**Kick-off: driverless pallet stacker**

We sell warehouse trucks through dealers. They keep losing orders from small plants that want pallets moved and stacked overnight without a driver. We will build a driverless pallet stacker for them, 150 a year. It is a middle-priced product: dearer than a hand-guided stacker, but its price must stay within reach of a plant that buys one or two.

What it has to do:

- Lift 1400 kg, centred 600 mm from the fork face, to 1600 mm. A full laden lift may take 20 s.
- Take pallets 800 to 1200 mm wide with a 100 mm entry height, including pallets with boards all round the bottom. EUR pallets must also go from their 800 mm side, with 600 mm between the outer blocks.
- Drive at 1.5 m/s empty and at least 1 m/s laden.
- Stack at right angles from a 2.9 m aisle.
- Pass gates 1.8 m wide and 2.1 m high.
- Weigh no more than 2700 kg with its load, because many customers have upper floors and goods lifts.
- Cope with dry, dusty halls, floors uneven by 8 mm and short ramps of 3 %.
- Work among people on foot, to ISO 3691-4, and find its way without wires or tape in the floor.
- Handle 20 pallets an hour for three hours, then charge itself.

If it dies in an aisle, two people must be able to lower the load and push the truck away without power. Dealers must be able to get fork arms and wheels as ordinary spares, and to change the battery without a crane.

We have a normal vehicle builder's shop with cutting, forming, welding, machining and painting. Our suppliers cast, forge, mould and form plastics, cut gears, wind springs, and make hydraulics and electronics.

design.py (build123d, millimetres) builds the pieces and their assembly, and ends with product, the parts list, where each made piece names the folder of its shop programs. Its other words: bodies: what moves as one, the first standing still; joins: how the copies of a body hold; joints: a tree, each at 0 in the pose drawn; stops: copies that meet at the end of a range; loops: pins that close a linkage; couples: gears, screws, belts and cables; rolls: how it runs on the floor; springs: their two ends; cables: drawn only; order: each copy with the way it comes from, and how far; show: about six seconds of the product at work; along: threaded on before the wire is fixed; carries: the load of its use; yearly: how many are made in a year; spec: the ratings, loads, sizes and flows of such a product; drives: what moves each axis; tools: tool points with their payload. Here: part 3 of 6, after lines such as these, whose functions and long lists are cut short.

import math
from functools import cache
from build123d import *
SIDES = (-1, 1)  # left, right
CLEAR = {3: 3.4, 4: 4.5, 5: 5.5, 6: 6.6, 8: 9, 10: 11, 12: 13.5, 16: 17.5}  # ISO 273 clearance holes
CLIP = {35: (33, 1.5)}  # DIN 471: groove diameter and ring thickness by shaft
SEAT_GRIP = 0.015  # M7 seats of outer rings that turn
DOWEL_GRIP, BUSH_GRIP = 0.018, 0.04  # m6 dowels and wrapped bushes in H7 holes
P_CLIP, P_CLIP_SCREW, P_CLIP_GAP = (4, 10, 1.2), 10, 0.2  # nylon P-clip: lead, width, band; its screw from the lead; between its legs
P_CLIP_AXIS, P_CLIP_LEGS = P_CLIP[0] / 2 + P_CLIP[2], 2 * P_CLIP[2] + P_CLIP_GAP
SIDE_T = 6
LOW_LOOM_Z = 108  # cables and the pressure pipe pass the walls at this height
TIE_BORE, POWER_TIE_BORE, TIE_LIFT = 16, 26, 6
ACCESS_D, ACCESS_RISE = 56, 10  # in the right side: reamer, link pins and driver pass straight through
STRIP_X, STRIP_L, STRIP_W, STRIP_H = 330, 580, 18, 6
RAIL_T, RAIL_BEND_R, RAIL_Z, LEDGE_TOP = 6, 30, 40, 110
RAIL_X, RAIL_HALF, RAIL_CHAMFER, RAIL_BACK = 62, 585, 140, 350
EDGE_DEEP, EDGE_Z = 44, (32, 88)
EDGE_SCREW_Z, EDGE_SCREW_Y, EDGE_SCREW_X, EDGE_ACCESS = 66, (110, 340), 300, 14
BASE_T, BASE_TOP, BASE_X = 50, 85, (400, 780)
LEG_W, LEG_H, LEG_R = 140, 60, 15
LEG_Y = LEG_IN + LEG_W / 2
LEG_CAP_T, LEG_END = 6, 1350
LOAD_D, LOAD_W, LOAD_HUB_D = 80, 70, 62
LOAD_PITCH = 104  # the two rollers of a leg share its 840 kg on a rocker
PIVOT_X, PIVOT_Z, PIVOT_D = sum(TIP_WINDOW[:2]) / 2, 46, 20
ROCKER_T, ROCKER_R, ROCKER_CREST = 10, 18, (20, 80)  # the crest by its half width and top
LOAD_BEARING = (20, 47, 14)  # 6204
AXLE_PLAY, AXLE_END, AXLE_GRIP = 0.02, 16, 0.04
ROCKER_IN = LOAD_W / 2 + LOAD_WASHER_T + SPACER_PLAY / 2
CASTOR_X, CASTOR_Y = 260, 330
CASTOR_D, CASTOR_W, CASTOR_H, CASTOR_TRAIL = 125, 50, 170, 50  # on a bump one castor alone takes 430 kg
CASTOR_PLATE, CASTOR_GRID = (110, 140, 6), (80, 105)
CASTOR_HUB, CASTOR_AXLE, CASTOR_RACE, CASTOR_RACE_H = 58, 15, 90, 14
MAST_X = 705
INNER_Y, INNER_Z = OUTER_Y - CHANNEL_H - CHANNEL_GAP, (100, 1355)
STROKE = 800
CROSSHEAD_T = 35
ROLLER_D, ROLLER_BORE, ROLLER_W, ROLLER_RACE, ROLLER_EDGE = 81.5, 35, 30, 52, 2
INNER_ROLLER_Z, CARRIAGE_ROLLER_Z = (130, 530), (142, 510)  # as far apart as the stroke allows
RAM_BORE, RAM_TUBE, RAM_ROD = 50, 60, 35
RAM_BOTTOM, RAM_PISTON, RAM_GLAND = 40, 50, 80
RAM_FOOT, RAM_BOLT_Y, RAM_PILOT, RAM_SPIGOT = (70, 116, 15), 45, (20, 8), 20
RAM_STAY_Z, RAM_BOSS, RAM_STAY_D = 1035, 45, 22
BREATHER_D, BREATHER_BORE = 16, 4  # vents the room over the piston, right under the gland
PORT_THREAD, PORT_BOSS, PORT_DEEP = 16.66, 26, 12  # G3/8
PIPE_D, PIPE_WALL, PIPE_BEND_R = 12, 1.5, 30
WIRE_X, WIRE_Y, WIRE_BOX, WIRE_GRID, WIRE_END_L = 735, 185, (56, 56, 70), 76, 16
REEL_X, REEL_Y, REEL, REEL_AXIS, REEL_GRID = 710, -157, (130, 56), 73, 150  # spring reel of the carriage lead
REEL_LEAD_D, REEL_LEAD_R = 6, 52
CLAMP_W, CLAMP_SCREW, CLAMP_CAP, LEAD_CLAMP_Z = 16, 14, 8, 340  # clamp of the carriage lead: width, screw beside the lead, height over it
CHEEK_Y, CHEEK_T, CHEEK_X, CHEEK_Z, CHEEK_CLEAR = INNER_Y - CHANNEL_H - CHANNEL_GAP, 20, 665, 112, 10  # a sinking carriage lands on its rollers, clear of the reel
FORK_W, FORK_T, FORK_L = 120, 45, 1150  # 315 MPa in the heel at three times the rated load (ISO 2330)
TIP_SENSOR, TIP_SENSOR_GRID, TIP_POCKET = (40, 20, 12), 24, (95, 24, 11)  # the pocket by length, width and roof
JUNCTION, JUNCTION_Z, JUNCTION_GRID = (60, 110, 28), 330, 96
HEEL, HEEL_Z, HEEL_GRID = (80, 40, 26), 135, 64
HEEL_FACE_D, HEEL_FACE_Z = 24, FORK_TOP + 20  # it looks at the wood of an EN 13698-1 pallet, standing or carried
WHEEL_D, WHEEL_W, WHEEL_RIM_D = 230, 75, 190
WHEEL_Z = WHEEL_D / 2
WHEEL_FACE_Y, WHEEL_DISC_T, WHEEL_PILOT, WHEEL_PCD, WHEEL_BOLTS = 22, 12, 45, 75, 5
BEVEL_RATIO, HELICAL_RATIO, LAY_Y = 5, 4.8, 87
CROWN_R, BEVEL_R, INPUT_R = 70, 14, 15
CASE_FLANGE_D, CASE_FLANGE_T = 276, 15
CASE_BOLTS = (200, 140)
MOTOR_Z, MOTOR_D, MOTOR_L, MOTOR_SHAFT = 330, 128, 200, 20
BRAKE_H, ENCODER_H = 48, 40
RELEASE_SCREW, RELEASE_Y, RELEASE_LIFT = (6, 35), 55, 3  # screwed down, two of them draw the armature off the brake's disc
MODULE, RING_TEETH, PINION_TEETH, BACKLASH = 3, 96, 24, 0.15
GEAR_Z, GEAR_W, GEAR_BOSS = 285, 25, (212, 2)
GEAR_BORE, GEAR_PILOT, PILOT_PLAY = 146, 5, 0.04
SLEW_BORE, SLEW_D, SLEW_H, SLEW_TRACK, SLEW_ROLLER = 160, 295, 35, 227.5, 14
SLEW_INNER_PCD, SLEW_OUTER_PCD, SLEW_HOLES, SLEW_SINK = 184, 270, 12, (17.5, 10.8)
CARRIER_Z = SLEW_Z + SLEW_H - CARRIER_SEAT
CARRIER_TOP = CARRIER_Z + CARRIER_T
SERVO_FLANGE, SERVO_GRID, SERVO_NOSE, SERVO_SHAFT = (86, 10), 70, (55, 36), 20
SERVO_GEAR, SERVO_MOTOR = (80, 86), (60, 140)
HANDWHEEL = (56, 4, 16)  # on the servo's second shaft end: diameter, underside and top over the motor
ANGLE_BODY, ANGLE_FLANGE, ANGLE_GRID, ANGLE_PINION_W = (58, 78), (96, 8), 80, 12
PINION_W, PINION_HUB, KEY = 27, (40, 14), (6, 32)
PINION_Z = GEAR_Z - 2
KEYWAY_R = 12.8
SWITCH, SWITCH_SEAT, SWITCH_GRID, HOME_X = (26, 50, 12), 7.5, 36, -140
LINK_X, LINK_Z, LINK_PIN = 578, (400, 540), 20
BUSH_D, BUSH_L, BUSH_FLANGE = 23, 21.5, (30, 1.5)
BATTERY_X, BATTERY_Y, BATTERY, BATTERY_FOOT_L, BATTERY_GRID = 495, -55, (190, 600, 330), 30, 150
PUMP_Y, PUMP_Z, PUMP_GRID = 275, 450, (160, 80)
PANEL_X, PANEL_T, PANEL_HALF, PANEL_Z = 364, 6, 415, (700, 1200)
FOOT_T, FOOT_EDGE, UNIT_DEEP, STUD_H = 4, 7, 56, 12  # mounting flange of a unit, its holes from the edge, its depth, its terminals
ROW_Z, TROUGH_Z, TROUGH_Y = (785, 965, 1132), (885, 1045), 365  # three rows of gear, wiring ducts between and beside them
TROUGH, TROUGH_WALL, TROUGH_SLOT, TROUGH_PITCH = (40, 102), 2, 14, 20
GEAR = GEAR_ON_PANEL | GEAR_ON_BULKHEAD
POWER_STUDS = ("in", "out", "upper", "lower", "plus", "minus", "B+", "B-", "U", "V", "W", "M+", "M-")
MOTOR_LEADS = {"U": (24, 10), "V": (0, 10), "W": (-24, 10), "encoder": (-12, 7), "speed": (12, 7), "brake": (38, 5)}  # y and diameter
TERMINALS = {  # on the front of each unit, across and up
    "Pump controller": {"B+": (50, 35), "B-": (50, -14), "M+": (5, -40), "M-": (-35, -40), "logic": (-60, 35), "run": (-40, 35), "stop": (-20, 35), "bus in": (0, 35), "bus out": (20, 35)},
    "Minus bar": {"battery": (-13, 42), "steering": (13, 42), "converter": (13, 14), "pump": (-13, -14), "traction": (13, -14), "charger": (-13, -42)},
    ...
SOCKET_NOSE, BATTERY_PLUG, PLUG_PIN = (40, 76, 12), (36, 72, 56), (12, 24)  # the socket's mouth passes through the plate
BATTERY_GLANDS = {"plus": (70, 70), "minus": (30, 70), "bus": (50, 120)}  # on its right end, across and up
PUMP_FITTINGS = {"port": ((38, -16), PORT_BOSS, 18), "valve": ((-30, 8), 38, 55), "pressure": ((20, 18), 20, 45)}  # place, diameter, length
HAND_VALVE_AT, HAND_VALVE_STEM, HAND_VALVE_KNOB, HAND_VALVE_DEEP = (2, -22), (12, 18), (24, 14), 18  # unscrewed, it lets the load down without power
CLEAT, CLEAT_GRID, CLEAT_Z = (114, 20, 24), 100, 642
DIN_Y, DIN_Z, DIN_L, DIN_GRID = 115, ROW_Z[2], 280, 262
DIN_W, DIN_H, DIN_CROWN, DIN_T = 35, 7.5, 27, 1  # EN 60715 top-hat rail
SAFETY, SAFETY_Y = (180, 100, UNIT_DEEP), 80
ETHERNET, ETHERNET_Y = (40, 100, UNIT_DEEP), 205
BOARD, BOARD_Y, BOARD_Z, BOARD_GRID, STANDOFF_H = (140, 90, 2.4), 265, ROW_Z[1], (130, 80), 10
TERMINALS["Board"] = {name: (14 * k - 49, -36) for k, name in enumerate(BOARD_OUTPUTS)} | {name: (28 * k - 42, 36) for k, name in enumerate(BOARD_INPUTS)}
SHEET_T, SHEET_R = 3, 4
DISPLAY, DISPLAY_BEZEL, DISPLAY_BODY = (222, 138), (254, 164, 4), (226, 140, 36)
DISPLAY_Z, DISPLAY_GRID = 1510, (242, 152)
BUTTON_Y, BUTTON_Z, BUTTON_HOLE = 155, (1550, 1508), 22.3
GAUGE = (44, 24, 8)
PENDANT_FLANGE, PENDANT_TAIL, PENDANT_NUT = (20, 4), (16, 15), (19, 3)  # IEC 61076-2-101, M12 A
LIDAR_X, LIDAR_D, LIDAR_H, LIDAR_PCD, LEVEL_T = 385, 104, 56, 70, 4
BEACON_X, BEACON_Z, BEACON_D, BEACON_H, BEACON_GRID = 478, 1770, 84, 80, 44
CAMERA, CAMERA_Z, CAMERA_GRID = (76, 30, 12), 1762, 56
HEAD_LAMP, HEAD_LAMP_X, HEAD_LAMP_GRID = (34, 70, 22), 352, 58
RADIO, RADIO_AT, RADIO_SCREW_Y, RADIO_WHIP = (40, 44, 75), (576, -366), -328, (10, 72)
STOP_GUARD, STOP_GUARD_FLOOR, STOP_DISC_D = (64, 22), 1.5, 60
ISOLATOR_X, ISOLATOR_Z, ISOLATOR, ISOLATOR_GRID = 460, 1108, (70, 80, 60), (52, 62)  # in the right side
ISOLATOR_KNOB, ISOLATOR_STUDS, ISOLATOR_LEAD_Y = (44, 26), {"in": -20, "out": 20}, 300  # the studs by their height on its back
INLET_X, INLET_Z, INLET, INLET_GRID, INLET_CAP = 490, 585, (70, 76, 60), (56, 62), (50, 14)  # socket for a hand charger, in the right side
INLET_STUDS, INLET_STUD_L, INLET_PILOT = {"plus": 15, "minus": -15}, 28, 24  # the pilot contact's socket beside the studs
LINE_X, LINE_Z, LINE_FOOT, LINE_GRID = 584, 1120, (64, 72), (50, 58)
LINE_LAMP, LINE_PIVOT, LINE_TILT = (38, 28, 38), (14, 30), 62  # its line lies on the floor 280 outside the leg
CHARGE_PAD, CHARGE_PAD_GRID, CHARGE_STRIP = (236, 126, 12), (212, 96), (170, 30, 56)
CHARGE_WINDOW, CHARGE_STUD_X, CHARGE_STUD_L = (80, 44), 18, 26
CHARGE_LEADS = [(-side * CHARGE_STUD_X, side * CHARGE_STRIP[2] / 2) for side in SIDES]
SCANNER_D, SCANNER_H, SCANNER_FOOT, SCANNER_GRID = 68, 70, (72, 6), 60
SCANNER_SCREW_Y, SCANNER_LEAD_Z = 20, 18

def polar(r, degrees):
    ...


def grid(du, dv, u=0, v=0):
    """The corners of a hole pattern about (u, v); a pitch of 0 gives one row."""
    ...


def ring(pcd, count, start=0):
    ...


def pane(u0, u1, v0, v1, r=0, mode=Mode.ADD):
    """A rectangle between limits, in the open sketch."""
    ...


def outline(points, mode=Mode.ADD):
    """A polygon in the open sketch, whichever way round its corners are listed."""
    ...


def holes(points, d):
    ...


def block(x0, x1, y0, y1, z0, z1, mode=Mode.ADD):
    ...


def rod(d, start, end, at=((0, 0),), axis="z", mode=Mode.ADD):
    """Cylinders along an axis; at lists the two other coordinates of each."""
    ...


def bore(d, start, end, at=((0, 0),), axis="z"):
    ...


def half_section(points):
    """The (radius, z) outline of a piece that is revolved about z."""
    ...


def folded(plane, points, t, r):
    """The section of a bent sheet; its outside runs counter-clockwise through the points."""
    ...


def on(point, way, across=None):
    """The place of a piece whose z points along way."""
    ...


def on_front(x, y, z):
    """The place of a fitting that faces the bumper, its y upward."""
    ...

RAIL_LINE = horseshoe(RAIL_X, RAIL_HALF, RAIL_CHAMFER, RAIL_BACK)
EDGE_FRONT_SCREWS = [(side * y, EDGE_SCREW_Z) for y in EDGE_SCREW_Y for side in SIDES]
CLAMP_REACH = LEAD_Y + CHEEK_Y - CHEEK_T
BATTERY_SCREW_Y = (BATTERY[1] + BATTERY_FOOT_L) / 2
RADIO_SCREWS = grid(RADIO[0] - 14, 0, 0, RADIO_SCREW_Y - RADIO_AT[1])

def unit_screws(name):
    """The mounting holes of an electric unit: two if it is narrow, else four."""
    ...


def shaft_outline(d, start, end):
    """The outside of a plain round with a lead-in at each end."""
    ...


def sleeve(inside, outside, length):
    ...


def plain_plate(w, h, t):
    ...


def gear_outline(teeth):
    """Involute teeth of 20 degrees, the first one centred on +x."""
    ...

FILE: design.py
@cache
def make_circlip(shaft):
    groove, t = CLIP[shaft]
    wide = 0.11 * groove + 0.4
    with BuildPart() as clip:
        with BuildSketch():
            with Locations((0, 0.2 * wide)):
                Circle(groove / 2 + 0.8 * wide)
            pane(-6, 6, -groove / 2 - 1.3 * wide, 0, 1)
            holes([(0, 0)], groove)
            pane(-1.5, 1.5, -groove, 0, mode=Mode.SUBTRACT)
            holes(grid(7.5, 0, 0, -groove / 2 - 0.5 * wide), 1.8)
        extrude(amount=t)
    return clip.part


def race(bearing):
    """The diameter at which a ball bearing is drawn split into its two rings."""
    inside, outside, _ = bearing
    return inside + 0.32 * (outside - inside)


def make_inner_ring(bearing):
    return sleeve(bearing[0], race(bearing), bearing[2])


def make_outer_ring(bearing):
    return sleeve(race(bearing) + 0.1, bearing[1], bearing[2])


def make_bush():
    flange_d, flange_t = BUSH_FLANGE
    seat = shaft_outline(BUSH_D + BUSH_GRIP, flange_t - BUSH_L, 0)
    with BuildPart() as bush:
        revolve(half_section([(LINK_PIN / 2, flange_t - BUSH_L), *seat[:2], (seat[1][0], 0), (flange_d / 2, 0), (flange_d / 2, flange_t), (LINK_PIN / 2, flange_t)]))
    return bush.part

def make_rocker_bush():
    with BuildPart() as bush:
        revolve(half_section([(PIVOT_D / 2, 0), *shaft_outline(BUSH_D + BUSH_GRIP, 0, ROCKER_T), (PIVOT_D / 2, ROCKER_T)]))
    return bush.part


def make_standoff():
    with BuildPart() as standoff:
        with BuildSketch():
            RegularPolygon(5.5 / 2, 6, major_radius=False)
        extrude(amount=STANDOFF_H)
        rod(3, -6, 0)
        bore(3, STANDOFF_H - 7, STANDOFF_H)
    return standoff.part


def make_grommet(hole, wall):
    with BuildPart() as grommet:
        rod(hole, 0, wall)
        rod(hole + 5, -2, 0)
        rod(hole + 1.6, wall, wall + 2)  # the lip that is pushed through
        bore(hole - 6, -2, wall + 2)
    return grommet.part


def make_access_plug():
    with BuildPart() as plug:
        add(make_grommet(ACCESS_D, SIDE_T))
        rod(ACCESS_D, -2, 0)
    return plug.part


def make_lead_clamp():
    """The lead runs along y; the screw draws the slit shut."""
    with BuildPart() as clamp:
        block(-REEL_LEAD_D - 1, CLAMP_SCREW + 6, -CLAMP_W / 2, CLAMP_W / 2, 0, CLAMP_REACH + CLAMP_CAP)
        bore(REEL_LEAD_D, -CLAMP_W, CLAMP_W, [(0, CLAMP_REACH)], "y")
        block(0, 2 * CLAMP_SCREW, -CLAMP_W, CLAMP_W, CLAMP_REACH - 0.5, CLAMP_REACH + 0.5, Mode.SUBTRACT)
        bore(CLEAR[5], 0, CLAMP_REACH + CLAMP_CAP, [(CLAMP_SCREW, 0)])
    return clamp.part


@cache
def make_p_clip():
    """Drawn closed; the lead runs along y, the screw stands at +x."""
    (d, width, t), end, upper = P_CLIP, P_CLIP_SCREW + P_CLIP[1] / 2, P_CLIP_LEGS - P_CLIP[2] / 2
    loop, bend = (d + t) / 2, 1 + t / 2
    fall = math.degrees(math.asin((P_CLIP_AXIS - upper - bend) / (loop + bend)))
    root, _ = polar(loop + bend, fall)
    with BuildPart() as clip:
        with BuildLine(Plane.XZ) as path:
            Line((end, t / 2), (0, t / 2))
            CenterArc((0, P_CLIP_AXIS), loop, -90, -270 - fall)
            CenterArc((root, upper + bend), bend, 180 - fall, 90 + fall)
            Line((root, upper), (end, upper))
        with BuildSketch(Plane((end, 0, t / 2), x_dir=(0, 1, 0), z_dir=(-1, 0, 0))):
            Rectangle(width, t)
        sweep(path=path.line)
        bore(4.4, 0, P_CLIP_LEGS, [(P_CLIP_SCREW, 0)])
        fillet(clip.edges().filter_by(Axis.Z).group_by(Axis.X)[-1], 0.4 * width)
    return clip.part


def make_lead_cleat():
    """The leads run along y; its two halves are drawn as one"""
    w, h, deep = CLEAT
    with BuildPart() as cleat:
        block(-w / 2, w / 2, -h / 2, h / 2, 0, deep)
        for y, d in MOTOR_LEADS.values():
            bore(d, -h, h, [(-y, deep / 2)], "y")
        bore(CLEAR[5], 0, deep, grid(CLEAT_GRID, 0))
    return cleat.part


def make_tie_mount(loom):
    """With its tie drawn shut round a loom that runs along y."""
    axis = [(0, TIE_LIFT + loom / 2)]
    with BuildPart() as mount:
        with BuildSketch():
            RectangleRounded(28, 28, 3)
        extrude(amount=3)
        block(-5, 5, -5, 5, 0, TIE_LIFT - 0.5)
        rod(loom + 3, -2.4, 2.4, axis, "y")
        bore(loom, -14, 14, axis, "y")
    return mount.part


def trough(length):
    """A wiring duct along x with its lid on, in the open part."""
    w, deep = TROUGH
    block(-length / 2, length / 2, -w / 2, w / 2, 0, deep)
    block(-length, length, TROUGH_WALL - w / 2, w / 2 - TROUGH_WALL, TROUGH_WALL, deep - TROUGH_WALL, Mode.SUBTRACT)


def make_row_duct():
    (w, deep), length = TROUGH, 2 * TROUGH_Y - TROUGH[0]
    with BuildPart() as duct:
        trough(length)
        with Locations((0, 0, deep - TROUGH_WALL)), GridLocations(TROUGH_PITCH, 0, 2 * (length // TROUGH_PITCH // 2) - 1, 1):
            Box(TROUGH_SLOT, w, deep * 0.7, align=(Align.CENTER, Align.CENTER, Align.MAX), mode=Mode.SUBTRACT)
    return duct.part


def make_side_duct():
    """Its wall is broken out where the row ducts meet it; its own slots aren't drawn"""
    w, deep = TROUGH
    with BuildPart() as duct:
        trough(PANEL_Z[1] - PANEL_Z[0])
        for z in TROUGH_Z:
            middle = z - sum(PANEL_Z) / 2
            block(middle - w / 2 + TROUGH_WALL, middle + w / 2 - TROUGH_WALL, -w, w, TROUGH_WALL, deep - TROUGH_WALL, Mode.SUBTRACT)
    return duct.part


# ---------------------------------------------------------------- bought wheels and rollers


def tyre(d, rim_d, width, edge):
    with BuildPart() as tread:
        rod(d, -width / 2, width / 2)
        fillet(tread.edges().filter_by(GeomType.CIRCLE), edge)
        bore(rim_d, -width / 2, width / 2)
    return tread.part


def make_load_tyre():
    return tyre(LOAD_D, LOAD_HUB_D, LOAD_W, 3)


def make_load_hub():
    _, seat_d, seat_l = LOAD_BEARING
    with BuildPart() as hub:
        rod(LOAD_HUB_D, -LOAD_W / 2, LOAD_W / 2)
        bore(seat_d - 6, -LOAD_W / 2, LOAD_W / 2)
        for side in SIDES:
            bore(seat_d - SEAT_GRIP, side * (LOAD_W / 2 - seat_l), side * LOAD_W / 2)
    return hub.part


def make_mast_roller_inner():
    return sleeve(ROLLER_BORE, ROLLER_RACE, ROLLER_W)


def make_mast_roller():
    with BuildPart() as roller:
        rod(ROLLER_D, 0, ROLLER_W)
        fillet(roller.edges().filter_by(GeomType.CIRCLE), ROLLER_EDGE)
        bore(ROLLER_RACE + 0.1, 0, ROLLER_W)
    return roller.part


def make_castor_plate():
    length, width, t = CASTOR_PLATE
    under_crown = -2 * t - CASTOR_RACE_H - 0.2
    with BuildPart() as plate:
        with BuildSketch():
            RectangleRounded(length, width, 2.5 * t)
            holes(grid(*CASTOR_GRID), CLEAR[10])
        extrude(amount=-t)
        rod(0.8 * CASTOR_RACE, -t, -t - CASTOR_RACE_H / 2 + 0.05)  # upper race
        rod(CASTOR_AXLE + 2, -t, under_crown)  # king pin, riveted under the fork
        rod(CASTOR_AXLE + 8, under_crown, under_crown - t)
    return plate.part


def make_castor_fork():
    t = CASTOR_PLATE[2]
    crown, axle = -t - CASTOR_RACE_H, (-CASTOR_TRAIL, CASTOR_D / 2 - CASTOR_H)
    half = CASTOR_HUB / 2 + t
    with BuildPart() as fork:
        extrude(folded(Plane.YZ, [(half, -CASTOR_H), (half, crown), (-half, crown), (-half, -CASTOR_H)], t, 1.5 * t), CASTOR_D, both=True)
        with BuildSketch(Plane.XZ):
            outline([(CASTOR_RACE / 2, crown), (-CASTOR_RACE / 2, crown), (axle[0] - 18, axle[1] - 16), (axle[0] + 16, axle[1] - 16), (CASTOR_RACE / 2, crown - 12)])
        extrude(amount=CASTOR_D, both=True, mode=Mode.INTERSECT)
        rod(0.9 * CASTOR_RACE, crown, crown + CASTOR_RACE_H / 2)  # lower race
        bore(CASTOR_AXLE + 2.2, crown - t, 0)
        rod(CASTOR_AXLE, -half, half, [axle], "y")
        for side in SIDES:
            rod(1.6 * CASTOR_AXLE, side * half, side * (half + 6), [axle], "y")
    return fork.part


def make_castor_wheel():
    with BuildPart() as wheel:
        add(tyre(CASTOR_D, 0.66 * CASTOR_D, CASTOR_W, 6))
        rod(0.66 * CASTOR_D, -7, 7)
        rod(2.2 * CASTOR_AXLE, 0.2 - CASTOR_HUB / 2, CASTOR_HUB / 2 - 0.2)
        bore(CASTOR_AXLE + 0.2, -CASTOR_HUB, CASTOR_HUB)
    return wheel.part


def make_drive_tyre():
    return tyre(WHEEL_D, WHEEL_RIM_D, WHEEL_W, 8)


def make_drive_hub():
    """About z, which lies along -y in the vehicle."""
    face, half, rim = -WHEEL_FACE_Y, WHEEL_W / 2, WHEEL_RIM_D / 2
    with BuildPart() as hub:
        revolve(half_section([(WHEEL_PILOT / 2, face), (rim - 10, face), (rim - 10, -half), (rim, -half), (rim, half), (rim - 10, half), (rim - 14, face + WHEEL_DISC_T), (WHEEL_PILOT / 2, face + WHEEL_DISC_T)]))
        bore(CLEAR[12], face, half, ring(WHEEL_PCD, WHEEL_BOLTS))
    return hub.part


# ---------------------------------------------------------------- vertical drive unit, about the steering axis

WHEEL_BEARINGS = ((40, 80, 56, 76), (30, 62, 124, 141))  # 30208 and 30206: bore, outside, y from, y to
WHEEL_SEAL = (40, 62, 48, 55)
LAY_BEARINGS = ((25, 52, 204, 220), (25, 52, 264, 280))  # 30205: bore, outside, z from, z to
HELICAL_Z, CASE_Y, CASE_D = (242, 262), (48, 150), 176
CROWN_Y = LAY_Y + BEVEL_R + 0.2
MOTOR_TOP = MOTOR_Z + MOTOR_L
MOTOR_BEARING_Z = (MOTOR_Z + 2, MOTOR_TOP - 16)
STACK_Z, STACK_D, ROTOR_D = (375, 490), 116, 70
DRIVE_TOP = MOTOR_TOP + BRAKE_H + ENCODER_H
MOTOR_LEAD_Z, MOTOR_GRIP_X, MOTOR_GRIP_HALF = DRIVE_TOP - STUD_H / 2, (-56, -42), 44
MOTOR_SOCKET_X = {"encoder": -26, "speed": -26, "brake": -34}
MOTOR_TERMINALS = {name: ((0, y), 16) if name in POWER_STUDS else ((MOTOR_SOCKET_X[name], y), 10) for name, (y, _) in MOTOR_LEADS.items()}  # place, diameter
BRAKE_TOP, RELEASE_SCREWS = MOTOR_TOP + BRAKE_H, grid(0, 2 * RELEASE_Y)


def make_gear_case():
    axle, lay = [(0, WHEEL_Z)], [(0, LAY_Y)]
    floor = HELICAL_Z[0] - 7
    with BuildPart() as case:
        rod(CASE_FLANGE_D, GEAR_Z - CASE_FLANGE_T, GEAR_Z)
        rod(GEAR_BORE - PILOT_PLAY, GEAR_Z, MOTOR_Z)  # finds its place in the ring gear
        chamfer(case.edges().group_by(Axis.Z)[-1], 2)
        rod(2 * (LAY_Y - INPUT_R) + 14, floor, GEAR_Z, lay)
        rod(70, floor, GEAR_Z)
        rod(CASE_D, *CASE_Y, axle, "y")
        block(-45, 45, CASE_Y[0], CASE_Y[1] - 15, WHEEL_Z, floor)
        bore(CLEAR[12], floor, GEAR_Z, grid(*CASE_BOLTS))
        bore(2 * CROWN_R + 20, WHEEL_BEARINGS[0][3] + 4, WHEEL_BEARINGS[1][2], axle, "y")  # oil room
        bore(2 * (LAY_Y - INPUT_R) + 3, HELICAL_Z[0] - 2, HELICAL_Z[1] + 2, lay)
        bore(44, WHEEL_Z + 48, HELICAL_Z[0], lay)
        bore(2 * INPUT_R + 4, HELICAL_Z[0] - 2, MOTOR_Z)
        bore(50, CASE_Y[0], CROWN_Y, axle, "y")
        for _, outside, start, end in (WHEEL_SEAL, *WHEEL_BEARINGS):
            bore(outside, start, end, axle, "y")
        for _, outside, start, end in LAY_BEARINGS:
            bore(outside, start, end, lay)
    return case.part


def unit_ring(sizes):
    """A bearing or seal inside the drive unit, in one piece."""
    inside, outside, start, end = sizes
    return sleeve(inside + 0.04, outside, end - start)


def make_wheel_bearing():
    return unit_ring(WHEEL_BEARINGS[0])


def make_wheel_tail_bearing():
    return unit_ring(WHEEL_BEARINGS[1])


def make_wheel_seal():
    return unit_ring(WHEEL_SEAL)


def make_lay_bearing():
    return unit_ring(LAY_BEARINGS[0])


def make_motor_bearing():
    return unit_ring((MOTOR_SHAFT, 47, 0, 14))


def make_wheel_shaft():
    """With its crown wheel, about z, which lies along -y in the vehicle."""
    (front, *_), (tail, _, tail_start, tail_end) = WHEEL_BEARINGS
    steps = [(0, 8), (WHEEL_PILOT / 2 - 0.02, 8), (WHEEL_PILOT / 2 - 0.02, WHEEL_FACE_Y), (50, WHEEL_FACE_Y), (50, 42), (front / 2, 42), (front / 2, CROWN_Y), (CROWN_R + 6, CROWN_Y)]
    steps += [(CROWN_R + 6, CROWN_Y + 10), (22, tail_start - 4), (tail / 2, tail_start - 4), (tail / 2, tail_end - 1), (0, tail_end - 1)]
    with BuildPart() as shaft:
        revolve(half_section([(r, -y) for r, y in steps]))
        bore(12, -42, -WHEEL_FACE_Y, ring(WHEEL_PCD, WHEEL_BOLTS))
    return shaft.part


def make_lay_shaft():
    with BuildPart() as shaft:
        rod(LAY_BEARINGS[0][0], WHEEL_Z + CROWN_R, LAY_BEARINGS[1][3] - 1)
        rod(2 * BEVEL_R, WHEEL_Z + CROWN_R - 16, WHEEL_Z + CROWN_R + 8)  # bevel pinion, at its pitch size
        rod(2 * (LAY_Y - INPUT_R) - 0.4, *HELICAL_Z)  # helical wheel
    return shaft.part


def make_traction_rotor():
    with BuildPart() as rotor:
        rod(MOTOR_SHAFT, HELICAL_Z[1], DRIVE_TOP - 18)
        rod(2 * INPUT_R, *HELICAL_Z)  # helical pinion
        rod(ROTOR_D, *STACK_Z)
        rod(96, MOTOR_TOP + 0.3, MOTOR_TOP + 9.7)  # brake disc
    return rotor.part


def make_traction_motor():
    with BuildPart() as housing:
        rod(MOTOR_D, MOTOR_Z, MOTOR_TOP)
        rod(GEAR_BORE - 6, MOTOR_Z, MOTOR_Z + 12)
        with Locations((0, 0, sum(STACK_Z) / 2)), PolarLocations(MOTOR_D / 2, 18):  # cooling ribs
            Box(8, 3, STACK_Z[1] - STACK_Z[0] + 30)
        bore(STACK_D, MOTOR_BEARING_Z[0] + 14, MOTOR_BEARING_Z[1])
        bore(MOTOR_SHAFT + 4, MOTOR_Z, MOTOR_TOP)
        for z in MOTOR_BEARING_Z:
            bore(47, z, z + 14)
    return housing.part


def make_traction_stator():
    with BuildPart() as stator:
        rod(STACK_D, *STACK_Z)
        rod(STACK_D - 12, STACK_Z[0] - 20, STACK_Z[1] + 20)  # end windings
        bore(ROTOR_D + 1, MOTOR_Z, MOTOR_TOP)
    return stator.part


def make_traction_brake():
    point, d = MOTOR_TERMINALS["brake"]
    with BuildPart() as brake:
        rod(MOTOR_D, MOTOR_TOP, BRAKE_TOP)
        rod(d, BRAKE_TOP, DRIVE_TOP, [point])  # socket of its coil
        bore(100, MOTOR_TOP, MOTOR_TOP + 10)
        bore(MOTOR_SHAFT + 6, MOTOR_TOP, BRAKE_TOP)
        bore(RELEASE_SCREW[0], BRAKE_TOP - RELEASE_SCREW[1] - 1, BRAKE_TOP, RELEASE_SCREWS)
    return brake.part


def make_traction_encoder():
    with BuildPart() as cap:  # with the terminals of motor and encoder on top
        rod(90, BRAKE_TOP, DRIVE_TOP - STUD_H)
        chamfer(cap.edges().group_by(Axis.Z)[-1], 4)
        for name, (point, d) in MOTOR_TERMINALS.items():
            if name != "brake":
                rod(d, DRIVE_TOP - STUD_H, DRIVE_TOP, [point])
        block(*MOTOR_GRIP_X, -MOTOR_GRIP_HALF, MOTOR_GRIP_HALF, BRAKE_TOP, DRIVE_TOP + 4)  # grips the leads, so that their loop doesn't work on the terminals
        for y, d in MOTOR_LEADS.values():
            bore(d, *MOTOR_GRIP_X, [(y, MOTOR_LEAD_Z)], "x")
        bore(MOTOR_SHAFT + 0.5, MOTOR_TOP, DRIVE_TOP - 17)
    return cap.part


# ---------------------------------------------------------------- slewing ring and steering servo


def make_slew_outer():
    track, v, mid = SLEW_TRACK / 2 + 0.25, SLEW_ROLLER * 0.707, SLEW_H / 2
    with BuildPart() as outer:
        revolve(half_section([(track, 0), (SLEW_D / 2, 0), (SLEW_D / 2, SLEW_H), (track, SLEW_H), (track, mid + v), (track + v, mid), (track, mid - v)]))
        chamfer(outer.edges().filter_by(GeomType.CIRCLE).group_by(SortBy.RADIUS)[-1], 1.5)
        bore(CLEAR[10], 0, SLEW_H, ring(SLEW_OUTER_PCD, SLEW_HOLES))
        bore(SLEW_SINK[0], 0, SLEW_SINK[1], ring(SLEW_OUTER_PCD, SLEW_HOLES))
    return outer.part


def make_slew_inner():
    track, v, mid = SLEW_TRACK / 2, SLEW_ROLLER * 0.707, SLEW_H / 2
    with BuildPart() as inner:  # the row of rollers is drawn as a ridge
        revolve(half_section([(SLEW_BORE / 2, 0), (track - 0.25, 0), (track - 0.25, mid - v), (track, mid - v), (track + v, mid), (track, mid + v), (track - 0.25, mid + v), (track - 0.25, SLEW_H), (SLEW_BORE / 2, SLEW_H)]))
        chamfer(inner.edges().filter_by(GeomType.CIRCLE).group_by(SortBy.RADIUS)[0], 1.5)
        bore(10, 0, SLEW_H, ring(SLEW_INNER_PCD, SLEW_HOLES))
    return inner.part


SERVO_SPLIT = SERVO_FLANGE[1] + SERVO_GEAR[1]
SERVO_TOP = SERVO_SPLIT + SERVO_MOTOR[1]
SERVO_END = PINION_Z - CARRIER_TOP + 1


def make_steering_gearbox():
    with BuildPart() as case:
        with BuildSketch():
            RectangleRounded(SERVO_FLANGE[0], SERVO_FLANGE[0], 8)
            holes(grid(SERVO_GRID, SERVO_GRID), CLEAR[6])
        extrude(amount=SERVO_FLANGE[1])
        rod(SERVO_GEAR[0], 0, SERVO_SPLIT)
        rod(SERVO_NOSE[0] - 0.04, -SERVO_NOSE[1], 0)
        bore(SERVO_SHAFT + 5.1, -SERVO_NOSE[1], SERVO_SPLIT)
        bore(SERVO_GEAR[0] - 14, 20, SERVO_SPLIT - 12)
    return case.part


def make_steering_output():
    shoulder = PINION_Z + PINION_W + PINION_HUB[1] - CARRIER_TOP
    with BuildPart() as shaft:
        rod(SERVO_SHAFT - AXLE_PLAY, SERVO_END, shoulder)
        rod(SERVO_SHAFT + 5, shoulder, 30)
        rod(SERVO_GEAR[0] - 16, 20.1, SERVO_SPLIT - 24)  # planet carriers
        block(0, KEYWAY_R - 0.3, -KEY[0] / 2 + 0.02, KEY[0] / 2 - 0.02, SERVO_END + 4, SERVO_END + 4 + KEY[1])  # its key
        bore(10, SERVO_END, SERVO_END + 24)
    return shaft.part


def make_steering_motor():
    side = SERVO_MOTOR[0]
    with BuildPart() as motor:
        block(-side / 2, side / 2, -side / 2, side / 2, SERVO_SPLIT, SERVO_TOP)
        chamfer(motor.edges().filter_by(Axis.Z), 6)
        rod(16, -side / 2, -side / 2 - STUD_H, [(0, SERVO_TOP - 20), (0, SERVO_TOP - 50)], "y")  # sockets of encoder and motor
        bore(14.1, SERVO_SPLIT, SERVO_TOP)
        bore(31, SERVO_SPLIT + 20, SERVO_TOP - 45)
    return motor.part


def make_steering_rotor():
    with BuildPart() as rotor:
        rod(14, SERVO_SPLIT - 23.5, SERVO_TOP + HANDWHEEL[2])
        rod(30, SERVO_SPLIT + 20.2, SERVO_TOP - 45.2)
    return rotor.part


def make_steering_handwheel():
    """Turns the steering of a dead truck."""
    d, under, top = HANDWHEEL
    with BuildPart() as wheel:
        rod(d, SERVO_TOP + under, SERVO_TOP + top)
        chamfer(wheel.edges().group_by(Axis.Z)[-1], 1)
        bore(14 - DOWEL_GRIP, SERVO_TOP + under, SERVO_TOP + top)
        bore(14, SERVO_TOP + under, SERVO_TOP + top, ring(d + 4, 8))  # finger grips
    return wheel.part


ANGLE_PINION_Z = GEAR_Z + (GEAR_W - ANGLE_PINION_W) / 2 - CARRIER_Z


def make_steering_encoder():
    """Its flange lies under the carrier."""
    (d, high), (length, t) = ANGLE_BODY, ANGLE_FLANGE
    with BuildPart() as encoder:
        with BuildSketch():
            SlotOverall(length, d)
            holes(grid(ANGLE_GRID, 0), 5)
        extrude(amount=-t)
        rod(d - PILOT_PLAY, 0, high)
        chamfer(encoder.edges().group_by(Axis.Z)[-1], 2)
        rod(26, -t - 18, 0)
        rod(14, high, high + STUD_H)
        bore(12.1, -t - 18, 20)
        bore(24.2, 0, 8.2)
    return encoder.part


def make_encoder_pinion():
    with BuildPart() as pinion:
        extrude(gear_outline(PINION_TEETH).moved(Pos(0, 0, ANGLE_PINION_Z)), ANGLE_PINION_W, dir=(0, 0, 1))
        rod(12, ANGLE_PINION_Z, 19)
        rod(24, 0.1, 8.1)  # its bearing
    return pinion.part


def make_flat_switch():
    length, width, high = SWITCH
    with BuildPart() as switch:
        with BuildSketch():
            RectangleRounded(length, width, 3)
            holes(grid(0, SWITCH_GRID), CLEAR[4])
        extrude(amount=high)
        bore(8, SWITCH_SEAT, high, grid(0, SWITCH_GRID))
    return switch.part


# ---------------------------------------------------------------- hydraulics

RAM_TOP = RAM_BOTTOM + RAM_PISTON + STROKE + RAM_GLAND
RAM_TIP = INNER_Z[1] - BASE_TOP + CROSSHEAD_T - 1
PUMP_BLOCK, PUMP_PLATE_T = (120, 76, 130), 8  # across, high, out from the bulkhead
PUMP_AXIS = PUMP_PLATE_T + PUMP_BLOCK[2] / 2 + 4
PUMP_MOTOR, PUMP_TANK = (114, 185), (124, 295)  # the tank gives 2.2 l above the suction mouth; the ram takes 1.6
PUMP_MOTOR_GRID, PUMP_MOTOR_STUDS = 98, grid(40, 0, 0, 130)
PUMP_MOTOR_HOLES = grid(PUMP_MOTOR_GRID, PUMP_MOTOR_GRID, 0, PUMP_AXIS)
PUMP_FACE = PUMP_PLATE_T + PUMP_BLOCK[2]
PUMP_PORT, PUMP_PORT_Z = PUMP_FITTINGS["port"][0], PUMP_FACE + PUMP_FITTINGS["port"][2]


def make_ram_barrel():
    length, width, t = RAM_FOOT
    breather = [(0, RAM_TOP - RAM_GLAND - BREATHER_BORE)]
    with BuildPart() as barrel:
        with BuildSketch():
            RectangleRounded(length - 8, width, 12)
            holes(grid(0, 2 * RAM_BOLT_Y), CLEAR[10])
        extrude(amount=t)
        rod(RAM_PILOT[0] - 0.2, -RAM_PILOT[1], 0)
        rod(RAM_TUBE, 0, RAM_TOP)
        rod(PORT_BOSS, -RAM_BOSS, 0, [(0, LOW_LOOM_Z - BASE_TOP), (0, RAM_STAY_Z - BASE_TOP)], "x")  # port with its pipe-burst valve; boss of the stay
        bore(PORT_THREAD, -RAM_BOSS, PORT_DEEP - RAM_BOSS, [(0, LOW_LOOM_Z - BASE_TOP)], "x")
        bore(10, -RAM_BOSS, -RAM_ROD / 2 - 4, [(0, RAM_STAY_Z - BASE_TOP)], "x")
        bore(8, -RAM_BOSS, 0, [(0, LOW_LOOM_Z - BASE_TOP)], "x")
        bore(8, LOW_LOOM_Z - BASE_TOP - 4, RAM_BOTTOM)
        rod(BREATHER_D, -RAM_BOSS, 0, breather, "x")  # its sintered filter isn't drawn
        bore(BREATHER_BORE, -RAM_BOSS, 0, breather, "x")
        bore(RAM_BORE, RAM_BOTTOM, RAM_TOP - RAM_GLAND)
        bore(RAM_ROD + 0.1, RAM_BOTTOM, RAM_TOP)
    return barrel.part


def make_ram_rod():
    with BuildPart() as plunger:
        rod(RAM_BORE - 0.1, RAM_BOTTOM, RAM_BOTTOM + RAM_PISTON)
        rod(RAM_ROD, RAM_BOTTOM, INNER_Z[1] - BASE_TOP)
        rod(RAM_SPIGOT - 0.2, RAM_BOTTOM, RAM_TIP)
        bore(10, RAM_TIP - 24, RAM_TIP)
    return plunger.part


def make_pump_block():
    across, high, _ = PUMP_BLOCK
    with BuildPart() as manifold:
        with BuildSketch():
            RectangleRounded(PUMP_GRID[0] + 28, PUMP_GRID[1] + 28, 8)
            holes(grid(*PUMP_GRID), CLEAR[8])
        extrude(amount=PUMP_PLATE_T)
        block(-across / 2, across / 2, -high / 2, high / 2, 0, PUMP_FACE)
        for (u, v), d, length in PUMP_FITTINGS.values():
            rod(d, PUMP_FACE, PUMP_FACE + length, [(u, v)])
        bore(PORT_THREAD, PUMP_PORT_Z - PORT_DEEP, PUMP_PORT_Z, [PUMP_PORT])
        bore(PIPE_D - 2 * PIPE_WALL, PUMP_AXIS, PUMP_PORT_Z, [PUMP_PORT])
        bore(HAND_VALVE_STEM[0], PUMP_FACE - HAND_VALVE_DEEP - 2, PUMP_FACE, [HAND_VALVE_AT])
        for side in SIDES:
            bore(6, side * high / 2, side * (high / 2 - 16), PUMP_MOTOR_HOLES, "y")
        rod(64, -high / 2, -high / 2 - 90, [(0, PUMP_AXIS)], "y")  # gear pump, in the oil
        rod(14, -high / 2, -high / 2 - PUMP_TANK[1] + 15, [(0, PUMP_AXIS)], "y")  # suction pipe
    return manifold.part


def make_lowering_knob():
    """Of the hand lowering valve, screwed into the manifold's face; its needle and seal aren't drawn"""
    (stem_d, stem_l), (knob_d, knob_h) = HAND_VALVE_STEM, HAND_VALVE_KNOB
    with BuildPart() as knob:
        rod(stem_d, -HAND_VALVE_DEEP, stem_l)
        rod(knob_d, stem_l, stem_l + knob_h)
        chamfer(knob.edges().group_by(Axis.Z)[-1], 1)
        bore(5, stem_l, stem_l + knob_h, ring(knob_d + 2, 8))
    return knob.part


def pump_flange():
    with BuildSketch(mode=Mode.PRIVATE) as flange:
        RectangleRounded(PUMP_BLOCK[0], PUMP_BLOCK[0], 10)
        holes(grid(PUMP_MOTOR_GRID, PUMP_MOTOR_GRID), CLEAR[6])
    return flange.sketch


def make_pump_motor():
    """Standing on its flange, about z."""
    d, length = PUMP_MOTOR
    with BuildPart() as motor:
        extrude(pump_flange(), PUMP_PLATE_T)
        rod(d, 0, length)
        chamfer(motor.edges().group_by(Axis.Z)[-1], 8)
        rod(14, 0, -d / 2 - STUD_H, PUMP_MOTOR_STUDS, "x")
    return motor.part


def make_pump_tank():
    """Standing on its flange, about z."""
    d, length = PUMP_TANK
    with BuildPart() as tank:
        rod(d, 0, length)
        fillet(tank.edges().group_by(Axis.Z)[-1], 12)
        extrude(pump_flange(), PUMP_PLATE_T)
        rod(26, 0, -d / 2 - 14, [(0, 35)], "x")  # filler with breather
        bore(d - 6, 0, length - 8)
    return tank.part


def make_wire_sensor():
    length, width, high = WIRE_BOX
    with BuildPart() as sensor:
        with BuildSketch():
            RectangleRounded(WIRE_GRID + 16, width, 6)
            holes(grid(WIRE_GRID, 0), CLEAR[6])
        extrude(amount=FOOT_T)
        block(-length / 2, length / 2, -width / 2, width / 2, 0, high)
        rod(10, high, high + STUD_H)
    return sensor.part


def make_wire_end():
    with BuildPart() as end:
        with BuildSketch():
            RegularPolygon(10 / 2, 6, major_radius=False)
        extrude(amount=WIRE_END_L)
        rod(6, -10, 0)
    return end.part


def make_cable_reel():
    """Its spring takes up the carriage lead, whatever the chains do; drum and slip rings aren't drawn"""
    d, width = REEL
    with BuildPart() as reel:
        rod(d, -width / 2, width / 2, [(0, REEL_AXIS)], "x")
        fillet(reel.edges().filter_by(GeomType.CIRCLE), 6)
        with BuildSketch():
            RectangleRounded(width, REEL_GRID + 16, 6)
            holes(grid(0, REEL_GRID), CLEAR[6])
        extrude(amount=FOOT_T)
        block(-width / 2, width / 2, -d / 4, d / 4, 0, REEL_AXIS / 2)
        rod(16, REEL_AXIS, REEL_AXIS + d / 2, [(0, -REEL_LEAD_R)])  # nozzle
    return reel.part


# ---------------------------------------------------------------- electric gear


def make_battery():
    length, width, high = BATTERY
    with BuildPart() as battery:
        block(-length / 2, length / 2, -width / 2, width / 2, 0, high)
        fillet(battery.edges().filter_by(Axis.Z), 8)
        with BuildSketch():  # foot at the hatch's end
            pane(10 - length / 2, length / 2 - 10, 0, width / 2 + BATTERY_FOOT_L, 6)
            holes(grid(BATTERY_GRID, 0, 0, BATTERY_SCREW_Y), CLEAR[8])
        extrude(amount=FOOT_T)
        rod(22, width / 2, width / 2 + STUD_H, list(BATTERY_GLANDS.values()), "y")
        with Locations((-30, width / 2 + 20, high / 2)):  # pull handle
            Box(120, 40, 12)
            with Locations((0, -6, 0)):
                Box(96, 28, 12, mode=Mode.SUBTRACT)
    return battery.part


def stud_d(name, label):
    return 16 if label in POWER_STUDS or name in ("Minus bar", "Charge fuses") else 10


def terminals(name, deep):
    """The studs and sockets on the front of a unit, in the open part."""
    for label, point in TERMINALS[name].items():
        rod(stud_d(name, label), deep, deep + STUD_H, [point])


def panel_unit(name, fins=0, round_body=False):
    """A unit on the controller plate or the bulkhead: flange, case, cooling fins at its top and bottom, terminals."""
    _, _, w, h = GEAR[name]
    case_h, deep = h - 4 * FOOT_EDGE, UNIT_DEEP
    with BuildPart() as unit:
        with BuildSketch():
            RectangleRounded(w, h, 4)
            holes(unit_screws(name), CLEAR[5])
        extrude(amount=FOOT_T)
        with BuildSketch():
            RectangleRounded(w - 4, case_h, (w - 6) / 2 if round_body else 5)
        extrude(amount=deep)
        chamfer(unit.edges().group_by(Axis.Z)[-1], 2)
        if fins:
            with Locations((0, 0, deep / 2 + FOOT_T)), GridLocations((w - 30) / fins, case_h, fins, 2):
                Box(4, 12, deep, mode=Mode.SUBTRACT)
        terminals(name, deep)
    return unit.part


def make_traction_controller():
    return panel_unit("Traction controller", 12)


def make_steering_controller():
    return panel_unit("Steering controller", 9)


def make_contactor():
    return panel_unit("Main contactor", round_body=True)


def make_converter():
    return panel_unit("Converter", 8)


def make_fuse_holder():
    return panel_unit("Main fuse")


def make_branch_fuses():
    return panel_unit("Branch fuses")


def make_charge_fuses():
    return panel_unit("Charge fuses")


def make_strip_monitor():
    return panel_unit("Strip monitor")


def make_pump_controller():
    return panel_unit("Pump controller", 9)


def make_minus_bar():
    return panel_unit("Minus bar")


def make_precharge_resistor():
    return panel_unit("Precharge resistor")


def make_cover_socket():
    return panel_unit("Cover socket")


PLUG_POLES = [TERMINALS["Battery socket"][pole] for pole in ("plus", "minus")]


def make_battery_socket():
    (w, h, deep), (pin_d, pin_l) = SOCKET_NOSE, PLUG_PIN
    with BuildPart() as socket:
        add(panel_unit("Battery socket"))
        with BuildSketch():
            RectangleRounded(w, h, 4)
        extrude(amount=-deep)
        bore(pin_d, -deep, pin_l + 1 - deep, PLUG_POLES)
    return socket.part


def make_battery_plug():
    """On the battery's own leads; its face on z = 0."""
    (w, h, deep), (pin_d, pin_l) = BATTERY_PLUG, PLUG_PIN
    with BuildPart() as plug:
        with BuildSketch():
            RectangleRounded(w, h, 4)
        extrude(amount=-deep)
        rod(pin_d + BUSH_GRIP, 0, pin_l, PLUG_POLES)  # sprung contacts
        chamfer(plug.edges().group_by(Axis.Z)[-1], 1)
    return plug.part


def make_charge_inlet():
    """Its case lies behind the wall, its mouth passes through and has a cap."""
    (w, h, deep), (cap_d, cap_h) = INLET, INLET_CAP
    with BuildPart() as inlet:
        with BuildSketch():
            RectangleRounded(w, h, 6)
        extrude(amount=-deep)
        rod(cap_d, 0, cap_h)
        fillet(inlet.edges().group_by(Axis.Z)[-1], 3)
        rod(12, -deep, -deep - INLET_STUD_L, [(0, v) for v in INLET_STUDS.values()])
        rod(10, -deep, -deep - STUD_H, [(INLET_PILOT, 0)])
        bore(5, 0, -13, grid(*INLET_GRID))
    return inlet.part


def make_pendant_socket():
    """Its flange stands on z = 0; its contacts aren't drawn"""
    (flange_d, flange_t), (tail_d, tail_l) = PENDANT_FLANGE, PENDANT_TAIL
    with BuildPart() as socket:
        rod(flange_d, 0, flange_t)
        chamfer(socket.edges().group_by(Axis.Z)[-1], 0.4)
        rod(tail_d, -tail_l, 0)
        bore(12, flange_t - 9, flange_t)
        rod(8.4, flange_t - 9, flange_t - 0.5)  # insert
    return socket.part


def make_pendant_nut():
    flats, high = PENDANT_NUT
    with BuildPart() as nut:
        with BuildSketch():
            RegularPolygon(flats / 2, 6, major_radius=False)
            holes([(0, 0)], PENDANT_TAIL[0])
        extrude(amount=-high)
    return nut.part


def make_isolator():
    """Its case lies behind the wall, its knob passes through."""
    (w, h, deep), (knob_d, knob_h) = ISOLATOR, ISOLATOR_KNOB
    with BuildPart() as isolator:
        with BuildSketch():
            RectangleRounded(w, h, 8)
        extrude(amount=-deep)
        rod(knob_d, 0, SIDE_T + 4)
        with BuildSketch():
            SlotOverall(knob_d - 2, 10, rotation=90)
        extrude(amount=knob_h)
        rod(16, -deep, -deep - STUD_H, [(0, v) for v in ISOLATOR_STUDS.values()])
        bore(5, 0, -13, grid(*ISOLATOR_GRID))
    return isolator.part


def make_computer():
    return panel_unit("Computer", 16)


def make_din_rail():
    with BuildPart() as rail:
        with BuildSketch(Plane.YZ):
            pane(-DIN_CROWN / 2, DIN_CROWN / 2, 0, DIN_H)
            pane(-DIN_W / 2, DIN_W / 2, DIN_H - DIN_T, DIN_H)
            pane(DIN_T - DIN_CROWN / 2, DIN_CROWN / 2 - DIN_T, DIN_T, DIN_H, mode=Mode.SUBTRACT)
        extrude(amount=DIN_L / 2, both=True)
        bore(CLEAR[5], 0, DIN_T, grid(DIN_GRID, 0))
    return rail.part


def rail_unit(name, size):
    w, h, deep = size
    with BuildPart() as unit:
        block(-w / 2, w / 2, -h / 2, h / 2, 3, deep)
        chamfer(unit.edges().filter_by(Axis.X).group_by(Axis.Z)[-1], 8)
        block(-w, w, -DIN_W / 2, DIN_W / 2, DIN_H - DIN_T, DIN_H, Mode.SUBTRACT)
        block(-w, w, 0.6 - DIN_W / 2, DIN_W / 2 - 0.6, 0, DIN_H, Mode.SUBTRACT)  # its catches snap behind the rail's lips
        for side in SIDES:
            block(-w, w, side * (DIN_W / 2 + 1.5), side * (DIN_W / 2 + 3), 0, 25, Mode.SUBTRACT)
        terminals(name, deep)
    return unit.part


def make_safety_controller():
    return rail_unit("Safety controller", SAFETY)


def make_network_switch():
    return rail_unit("Network switch", ETHERNET)

def footed_box(size, pattern, screw_d):
    """A small case between two screw lugs."""
    w, h, deep = size
    with BuildPart() as box:
        with BuildSketch():
            RectangleRounded(w, h, 4)
            holes(grid(*pattern), CLEAR[screw_d])
        extrude(amount=FOOT_T)
        with BuildSketch():
            RectangleRounded(*[pitch - 2.4 * screw_d if pitch else full for pitch, full in zip(pattern, (w, h))], 3)
        extrude(amount=deep)
    return box.part


def make_junction_box():
    return footed_box(JUNCTION, (0, JUNCTION_GRID), 5)


def make_heel_switch():
    """Its head hangs below the frame's lower bar."""
    face, half = HEEL_FACE_Z - HEEL_Z, HEEL_FACE_D / 2 + 3
    with BuildPart() as switch:
        add(footed_box(HEEL, (HEEL_GRID, 0), 6))
        with BuildSketch():
            pane(-half, half, face - half, 0, 6)
        extrude(amount=HEEL[2])
        rod(HEEL_FACE_D, HEEL[2], FORK_T - 2, [(0, face)])  # its face lies just behind that of the fork shanks
    return switch.part


def make_tip_sensor():
    """It looks along x."""
    length, width, high = TIP_SENSOR
    with BuildPart() as sensor:
        block(-length / 2, length / 2, -width / 2, width / 2, 0, high)
        bore(8, length / 2 - 1, length / 2, [(0, high / 2)], "x")
        with Locations(*[(u, v, high) for u, v in grid(TIP_SENSOR_GRID, 0)]):
            CounterBoreHole(CLEAR[4] / 2, 4, 4)
    return sensor.part


# ---------------------------------------------------------------- bought fittings on the outside


def make_contact_edge():
    low, high = EDGE_Z
    start = (RAIL_BACK, RAIL_HALF, 0)
    with BuildPart() as edge:
        with BuildLine() as path:
            FilletPolyline(*RAIL_LINE, radius=RAIL_BEND_R + RAIL_T)
        with BuildSketch(Plane(start, x_dir=(0, 1, 0), z_dir=(1, 0, 0))) as section:
            pane(0, EDGE_DEEP, low, high)
            fillet(section.vertices().group_by(Axis.X)[-1], 22)
            pane(0, 12, high - 5, high, mode=Mode.SUBTRACT)  # its carrier rail stands back
            holes([(EDGE_DEEP - 17, (low + high) / 2)], 20)  # switching chamber
        sweep(path=path.line)
        bore(6, RAIL_X - 12, RAIL_X, EDGE_FRONT_SCREWS, "x")
        for side in SIDES:
            bore(6, side * RAIL_HALF, side * (RAIL_HALF + 12), [(EDGE_SCREW_X, EDGE_SCREW_Z)], "y")
    return edge.part


SCANNER_BODY_H = 26


def make_scanner():
    side, t = SCANNER_FOOT
    with BuildPart() as scanner:
        with BuildSketch():
            RectangleRounded(side, side, 6)
            holes(grid(SCANNER_GRID, SCANNER_GRID), CLEAR[5])
        extrude(amount=t)
        rod(SCANNER_D, 0, SCANNER_BODY_H)
        bore(5, 0, 10, grid(0, 2 * SCANNER_SCREW_Y))
    return scanner.part


def make_scanner_window():
    with BuildPart() as window:
        revolve(half_section([(0, SCANNER_BODY_H), (SCANNER_D / 2 - 4, SCANNER_BODY_H), (SCANNER_D / 2, SCANNER_H - 8), (SCANNER_D / 2, SCANNER_H), (0, SCANNER_H)]))
        fillet(window.edges().group_by(Axis.Z)[-1], 4)
    return window.part


def make_lidar():
    with BuildPart() as lidar:
        revolve(half_section([(0, 0), (LIDAR_D / 2, 0), (LIDAR_D / 2, 12), (LIDAR_D / 2 - 2, 12), (LIDAR_D / 2 - 2, LIDAR_H - 10), (LIDAR_D / 2, LIDAR_H - 10), (LIDAR_D / 2, LIDAR_H), (0, LIDAR_H)]))
        fillet(lidar.edges().group_by(Axis.Z)[-1], 6)
        bore(5, 0, 11, ring(LIDAR_PCD, 3))
    return lidar.part


BEACON_BASE_H = 16


def make_beacon_base():
    with BuildPart() as base:
        rod(BEACON_D, 0, BEACON_BASE_H)
        bore(4, 0, 10, grid(BEACON_GRID, 0))
    return base.part


def make_beacon_dome():
    with BuildPart() as dome:
        rod(BEACON_D - 2, BEACON_BASE_H, BEACON_H)
        fillet(dome.edges().group_by(Axis.Z)[-1], BEACON_D / 2 - 4)
    return dome.part


def make_camera():
    w, h, deep = CAMERA
    with BuildPart() as camera:
        with BuildSketch():
            SlotOverall(w, h)
        extrude(amount=deep)
        bore(12, deep - 1, deep, [(-18, 0), (0, 0), (18, 0)])
        bore(4, 0, 8, grid(CAMERA_GRID, 0))
    return camera.part


def make_head_lamp():
    w, h, deep = HEAD_LAMP
    return footed_box((w, h, deep - 6), (0, HEAD_LAMP_GRID), 3)


def make_head_lamp_lens():
    w, _, deep = HEAD_LAMP
    with BuildPart() as lens:
        block(-w / 2 + 2, w / 2 - 2, -22, 22, deep - 6, deep)
        fillet(lens.edges().group_by(Axis.Z)[-1], 4)
    return lens.part


LINE_AIM = Pos(0, *LINE_PIVOT) * Rot(LINE_TILT, 0, 0)


def make_line_light():
    """Lamp and tilting bracket, clamped as they are aimed."""
    (w, h, deep), (up, out) = LINE_LAMP, LINE_PIVOT
    with BuildPart() as light:
        with BuildSketch():
            RectangleRounded(*LINE_FOOT, 6)
            holes(grid(*LINE_GRID), CLEAR[5])
        extrude(amount=FOOT_T)
        with BuildSketch(Plane.YZ.offset(w / 2), Plane.YZ.offset(-w / 2 - SHEET_T)):
            pane(up - 9, up + 9, 0, out)
            with Locations((up, out)):
                Circle(9)
        extrude(amount=SHEET_T)
        rod(10, -w / 2 - 7, w / 2 + 7, [LINE_PIVOT], "x")
        with BuildSketch(Plane(LINE_AIM)):
            RectangleRounded(w, h, 3)
        extrude(amount=deep / 2, both=True)
    return light.part


def make_line_lens():
    """A cylinder lens whose axis lies across the vehicle, so that it fans the beam out along it."""
    w, h, deep = LINE_LAMP
    with BuildPart() as lens:
        with BuildSketch(Plane(LINE_AIM * Rot(90, 0, 0))):
            with Locations((0, deep / 2 - 6)):
                Circle(w / 2 - 1)
            pane(-w, w, -deep, deep / 2, mode=Mode.SUBTRACT)
        extrude(amount=h / 2 - 2, both=True)
    return lens.part


def make_light_strip():
    with BuildPart() as strip:
        with BuildSketch():
            SlotOverall(STRIP_L, STRIP_W)
        extrude(amount=STRIP_H)
        fillet(strip.edges().group_by(Axis.Z)[-1], STRIP_H - 2)
    return strip.part


def make_radio():
    w, deep, high = RADIO
    whip_d, whip_l = RADIO_WHIP
    with BuildPart() as radio:
        block(-w / 2, w / 2, -deep / 2, deep / 2, 0, high)
        fillet(radio.edges().filter_by(Axis.Z), 4)
        block(-w / 2, w / 2, 0, RADIO_SCREWS[0][1] + 8, 0, FOOT_T)
        bore(CLEAR[5], 0, FOOT_T, RADIO_SCREWS)
        rod(2 * whip_d, high, high + 16)
        rod(whip_d, high, high + whip_l)
    return radio.part


def make_display():
    w, h, t = DISPLAY_BEZEL
    with BuildPart() as display:
        with BuildSketch():
            RectangleRounded(w, h, 6)
            holes(grid(*DISPLAY_GRID), CLEAR[3])
        extrude(amount=t)
        with BuildSketch():
            RectangleRounded(*DISPLAY_BODY[:2], 3)
        extrude(amount=-DISPLAY_BODY[2])
        with BuildSketch(Plane.XY.offset(t)):  # the glass is bonded in, with 1 mm of room round it
            Rectangle(DISPLAY[0] + 2, DISPLAY[1] + 2)
        extrude(amount=-2, mode=Mode.SUBTRACT)
    return display.part


def make_display_glass():
    return plain_plate(*DISPLAY, 1.5)


BUTTON_D, BUTTON_COLLAR, BUTTON_NECK, BUTTON_NUT, BUTTON_DEEP = 22, (29.5, 11), 13, (29, 6), 47


def make_button_body():
    with BuildPart() as body:
        rod(BUTTON_COLLAR[0], 0, BUTTON_COLLAR[1])
        fillet(body.edges().group_by(Axis.Z)[-1], 1.2)
        rod(BUTTON_D, -BUTTON_NECK, 0)
        rod(BUTTON_D - 2, -BUTTON_DEEP, 0)  # contact block
        bore(18.3, 4, BUTTON_COLLAR[1])
    return body.part


def make_button_nut():
    across, high = BUTTON_NUT
    with BuildPart() as nut:
        with BuildSketch():
            Circle(across / 2)
            holes(ring(across, 12), 2.9)
            holes([(0, 0)], BUTTON_D)
        extrude(amount=-high)
    return nut.part


def make_stop_head(d, under, top):
    with BuildPart() as head:
        rod(d, under, top)
        fillet(head.edges().group_by(Axis.Z)[-1], (top - under) / 2)
        rod(18, 4, under)
    return head.part


def make_stop_disc():
    return sleeve(BUTTON_HOLE, STOP_DISC_D, STOP_GUARD_FLOOR)


def make_stop_guard():
    across, high = STOP_GUARD
    with BuildPart() as guard:
        revolve(half_section([(BUTTON_HOLE / 2, 0), (across / 2 - 6, 0), (across / 2, high), (across / 2 - 5, high), (across / 2 - 10, STOP_GUARD_FLOOR), (BUTTON_HOLE / 2, STOP_GUARD_FLOOR)]))
        fillet(guard.edges().group_by(Axis.Z)[-1], 1.5)
    return guard.part


def make_button_lens():
    with BuildPart() as lens:
        rod(18, 4, 12)
        rod(24, BUTTON_COLLAR[1], 15)
        fillet(lens.edges().group_by(Axis.Z)[-1], 2)
    return lens.part


def make_switch_key():
    with BuildPart() as key:
        rod(18, 4, 14)
        block(-1.2, 1.2, -10, 10, 14, 34)
        fillet(key.edges().filter_by(Axis.X).group_by(Axis.Z)[-1], 7)
    return key.part


def make_gauge():
    w, h, deep = GAUGE
    with BuildPart() as gauge:
        with BuildSketch():
            RectangleRounded(w, h, 2)
        extrude(amount=deep)
        add(make_gauge_glass(), mode=Mode.SUBTRACT)
        block(3 - w / 2, w / 2 - 3, 3 - h / 2, h / 2 - 3, deep - 1, deep, Mode.SUBTRACT)  # the bezel's lip keeps the glass
        rod(BUTTON_D, -BUTTON_NECK, 0)
        rod(BUTTON_D - 2, -BUTTON_DEEP, 0)
    return gauge.part


def make_gauge_glass():
    w, h, deep = GAUGE
    with BuildPart(mode=Mode.PRIVATE) as glass:
        block(2 - w / 2, w / 2 - 2, 2 - h / 2, h / 2 - 2, deep - 3, deep - 1)
    return glass.part


def charge_strips():
    length, width, pitch = CHARGE_STRIP
    with BuildSketch(Plane.XY.offset(CHARGE_PAD[2]), mode=Mode.PRIVATE) as strips:
        with GridLocations(0, pitch, 1, 2):
            RectangleRounded(length, width, 4)
    return strips.sketch


def make_charge_pad():
    w, h, t = CHARGE_PAD
    with BuildPart() as pad:
        with BuildSketch():
            RectangleRounded(w, h, 6)
        extrude(amount=t)
        chamfer(pad.edges().group_by(Axis.Z)[-1], 2)
        extrude(charge_strips(), -5, mode=Mode.SUBTRACT)
        bore(CLEAR[8], 0, t, CHARGE_LEADS)
        with Locations(*[(u, v, t) for u, v in grid(*CHARGE_PAD_GRID)]):
            CounterBoreHole(CLEAR[5] / 2, 5, 6)
    return pad.part


def make_charge_strip():
    with BuildPart() as strip:
        with BuildSketch():
            RectangleRounded(*CHARGE_STRIP[:2], 4)
        extrude(amount=6)
        rod(8, -CHARGE_STUD_L, 0, [(CHARGE_STUD_X, 0)])
    return strip.part


# ---------------------------------------------------------------- where things sit


def upright(side, y, z):
    """The place of a mast channel, its flanges toward the centre line."""
    return Pos(MAST_X, side * y, z) * Rot(0, 0, 90 + 90 * side)


def along_y(x, y, z, way=1):
    return on((x, y, z), (0, way, 0), (1, 0, 0))


def raised(places, *heights):
    return [place * Pos(0, 0, z) for place in places for z in heights]


def on_panel(u, v, z=0):
    return on_front(PANEL_X, 0, 0) * Pos(u, v, z)


UPSIDE_DOWN = Rot(180, 0, 0)
LEG_MID = BASE_TOP - LEG_H / 2
PIVOTS = [(LEG_END + PIVOT_X, side * LEG_Y, PIVOT_Z) for side in SIDES]
ROCKERS = [along_y(x, y + face, z, -1) for x, y, z in PIVOTS for face in (-ROCKER_IN, ROCKER_IN + ROCKER_T)]
LOAD_AXLES = [(x + way * LOAD_PITCH / 2, y, LOAD_D / 2) for x, y, _ in PIVOTS for way in SIDES]
LOAD_WHEELS = [along_y(*point) for point in LOAD_AXLES]
CASTORS = [Pos(CASTOR_X, side * CASTOR_Y, CASTOR_H) for side in SIDES]
CASTOR_AXLES = [(CASTOR_X - CASTOR_TRAIL, side * CASTOR_Y, CASTOR_D / 2) for side in SIDES]

ROLLER_AXLES = [(MAST_X, side * y, z) for y, heights in ((INNER_Y, INNER_ROLLER_Z), (CHEEK_Y, CARRIAGE_ROLLER_Z)) for side in SIDES for z in heights]
STUBS = [along_y(x, y, z, math.copysign(1, y)) for x, y, z in ROLLER_AXLES]
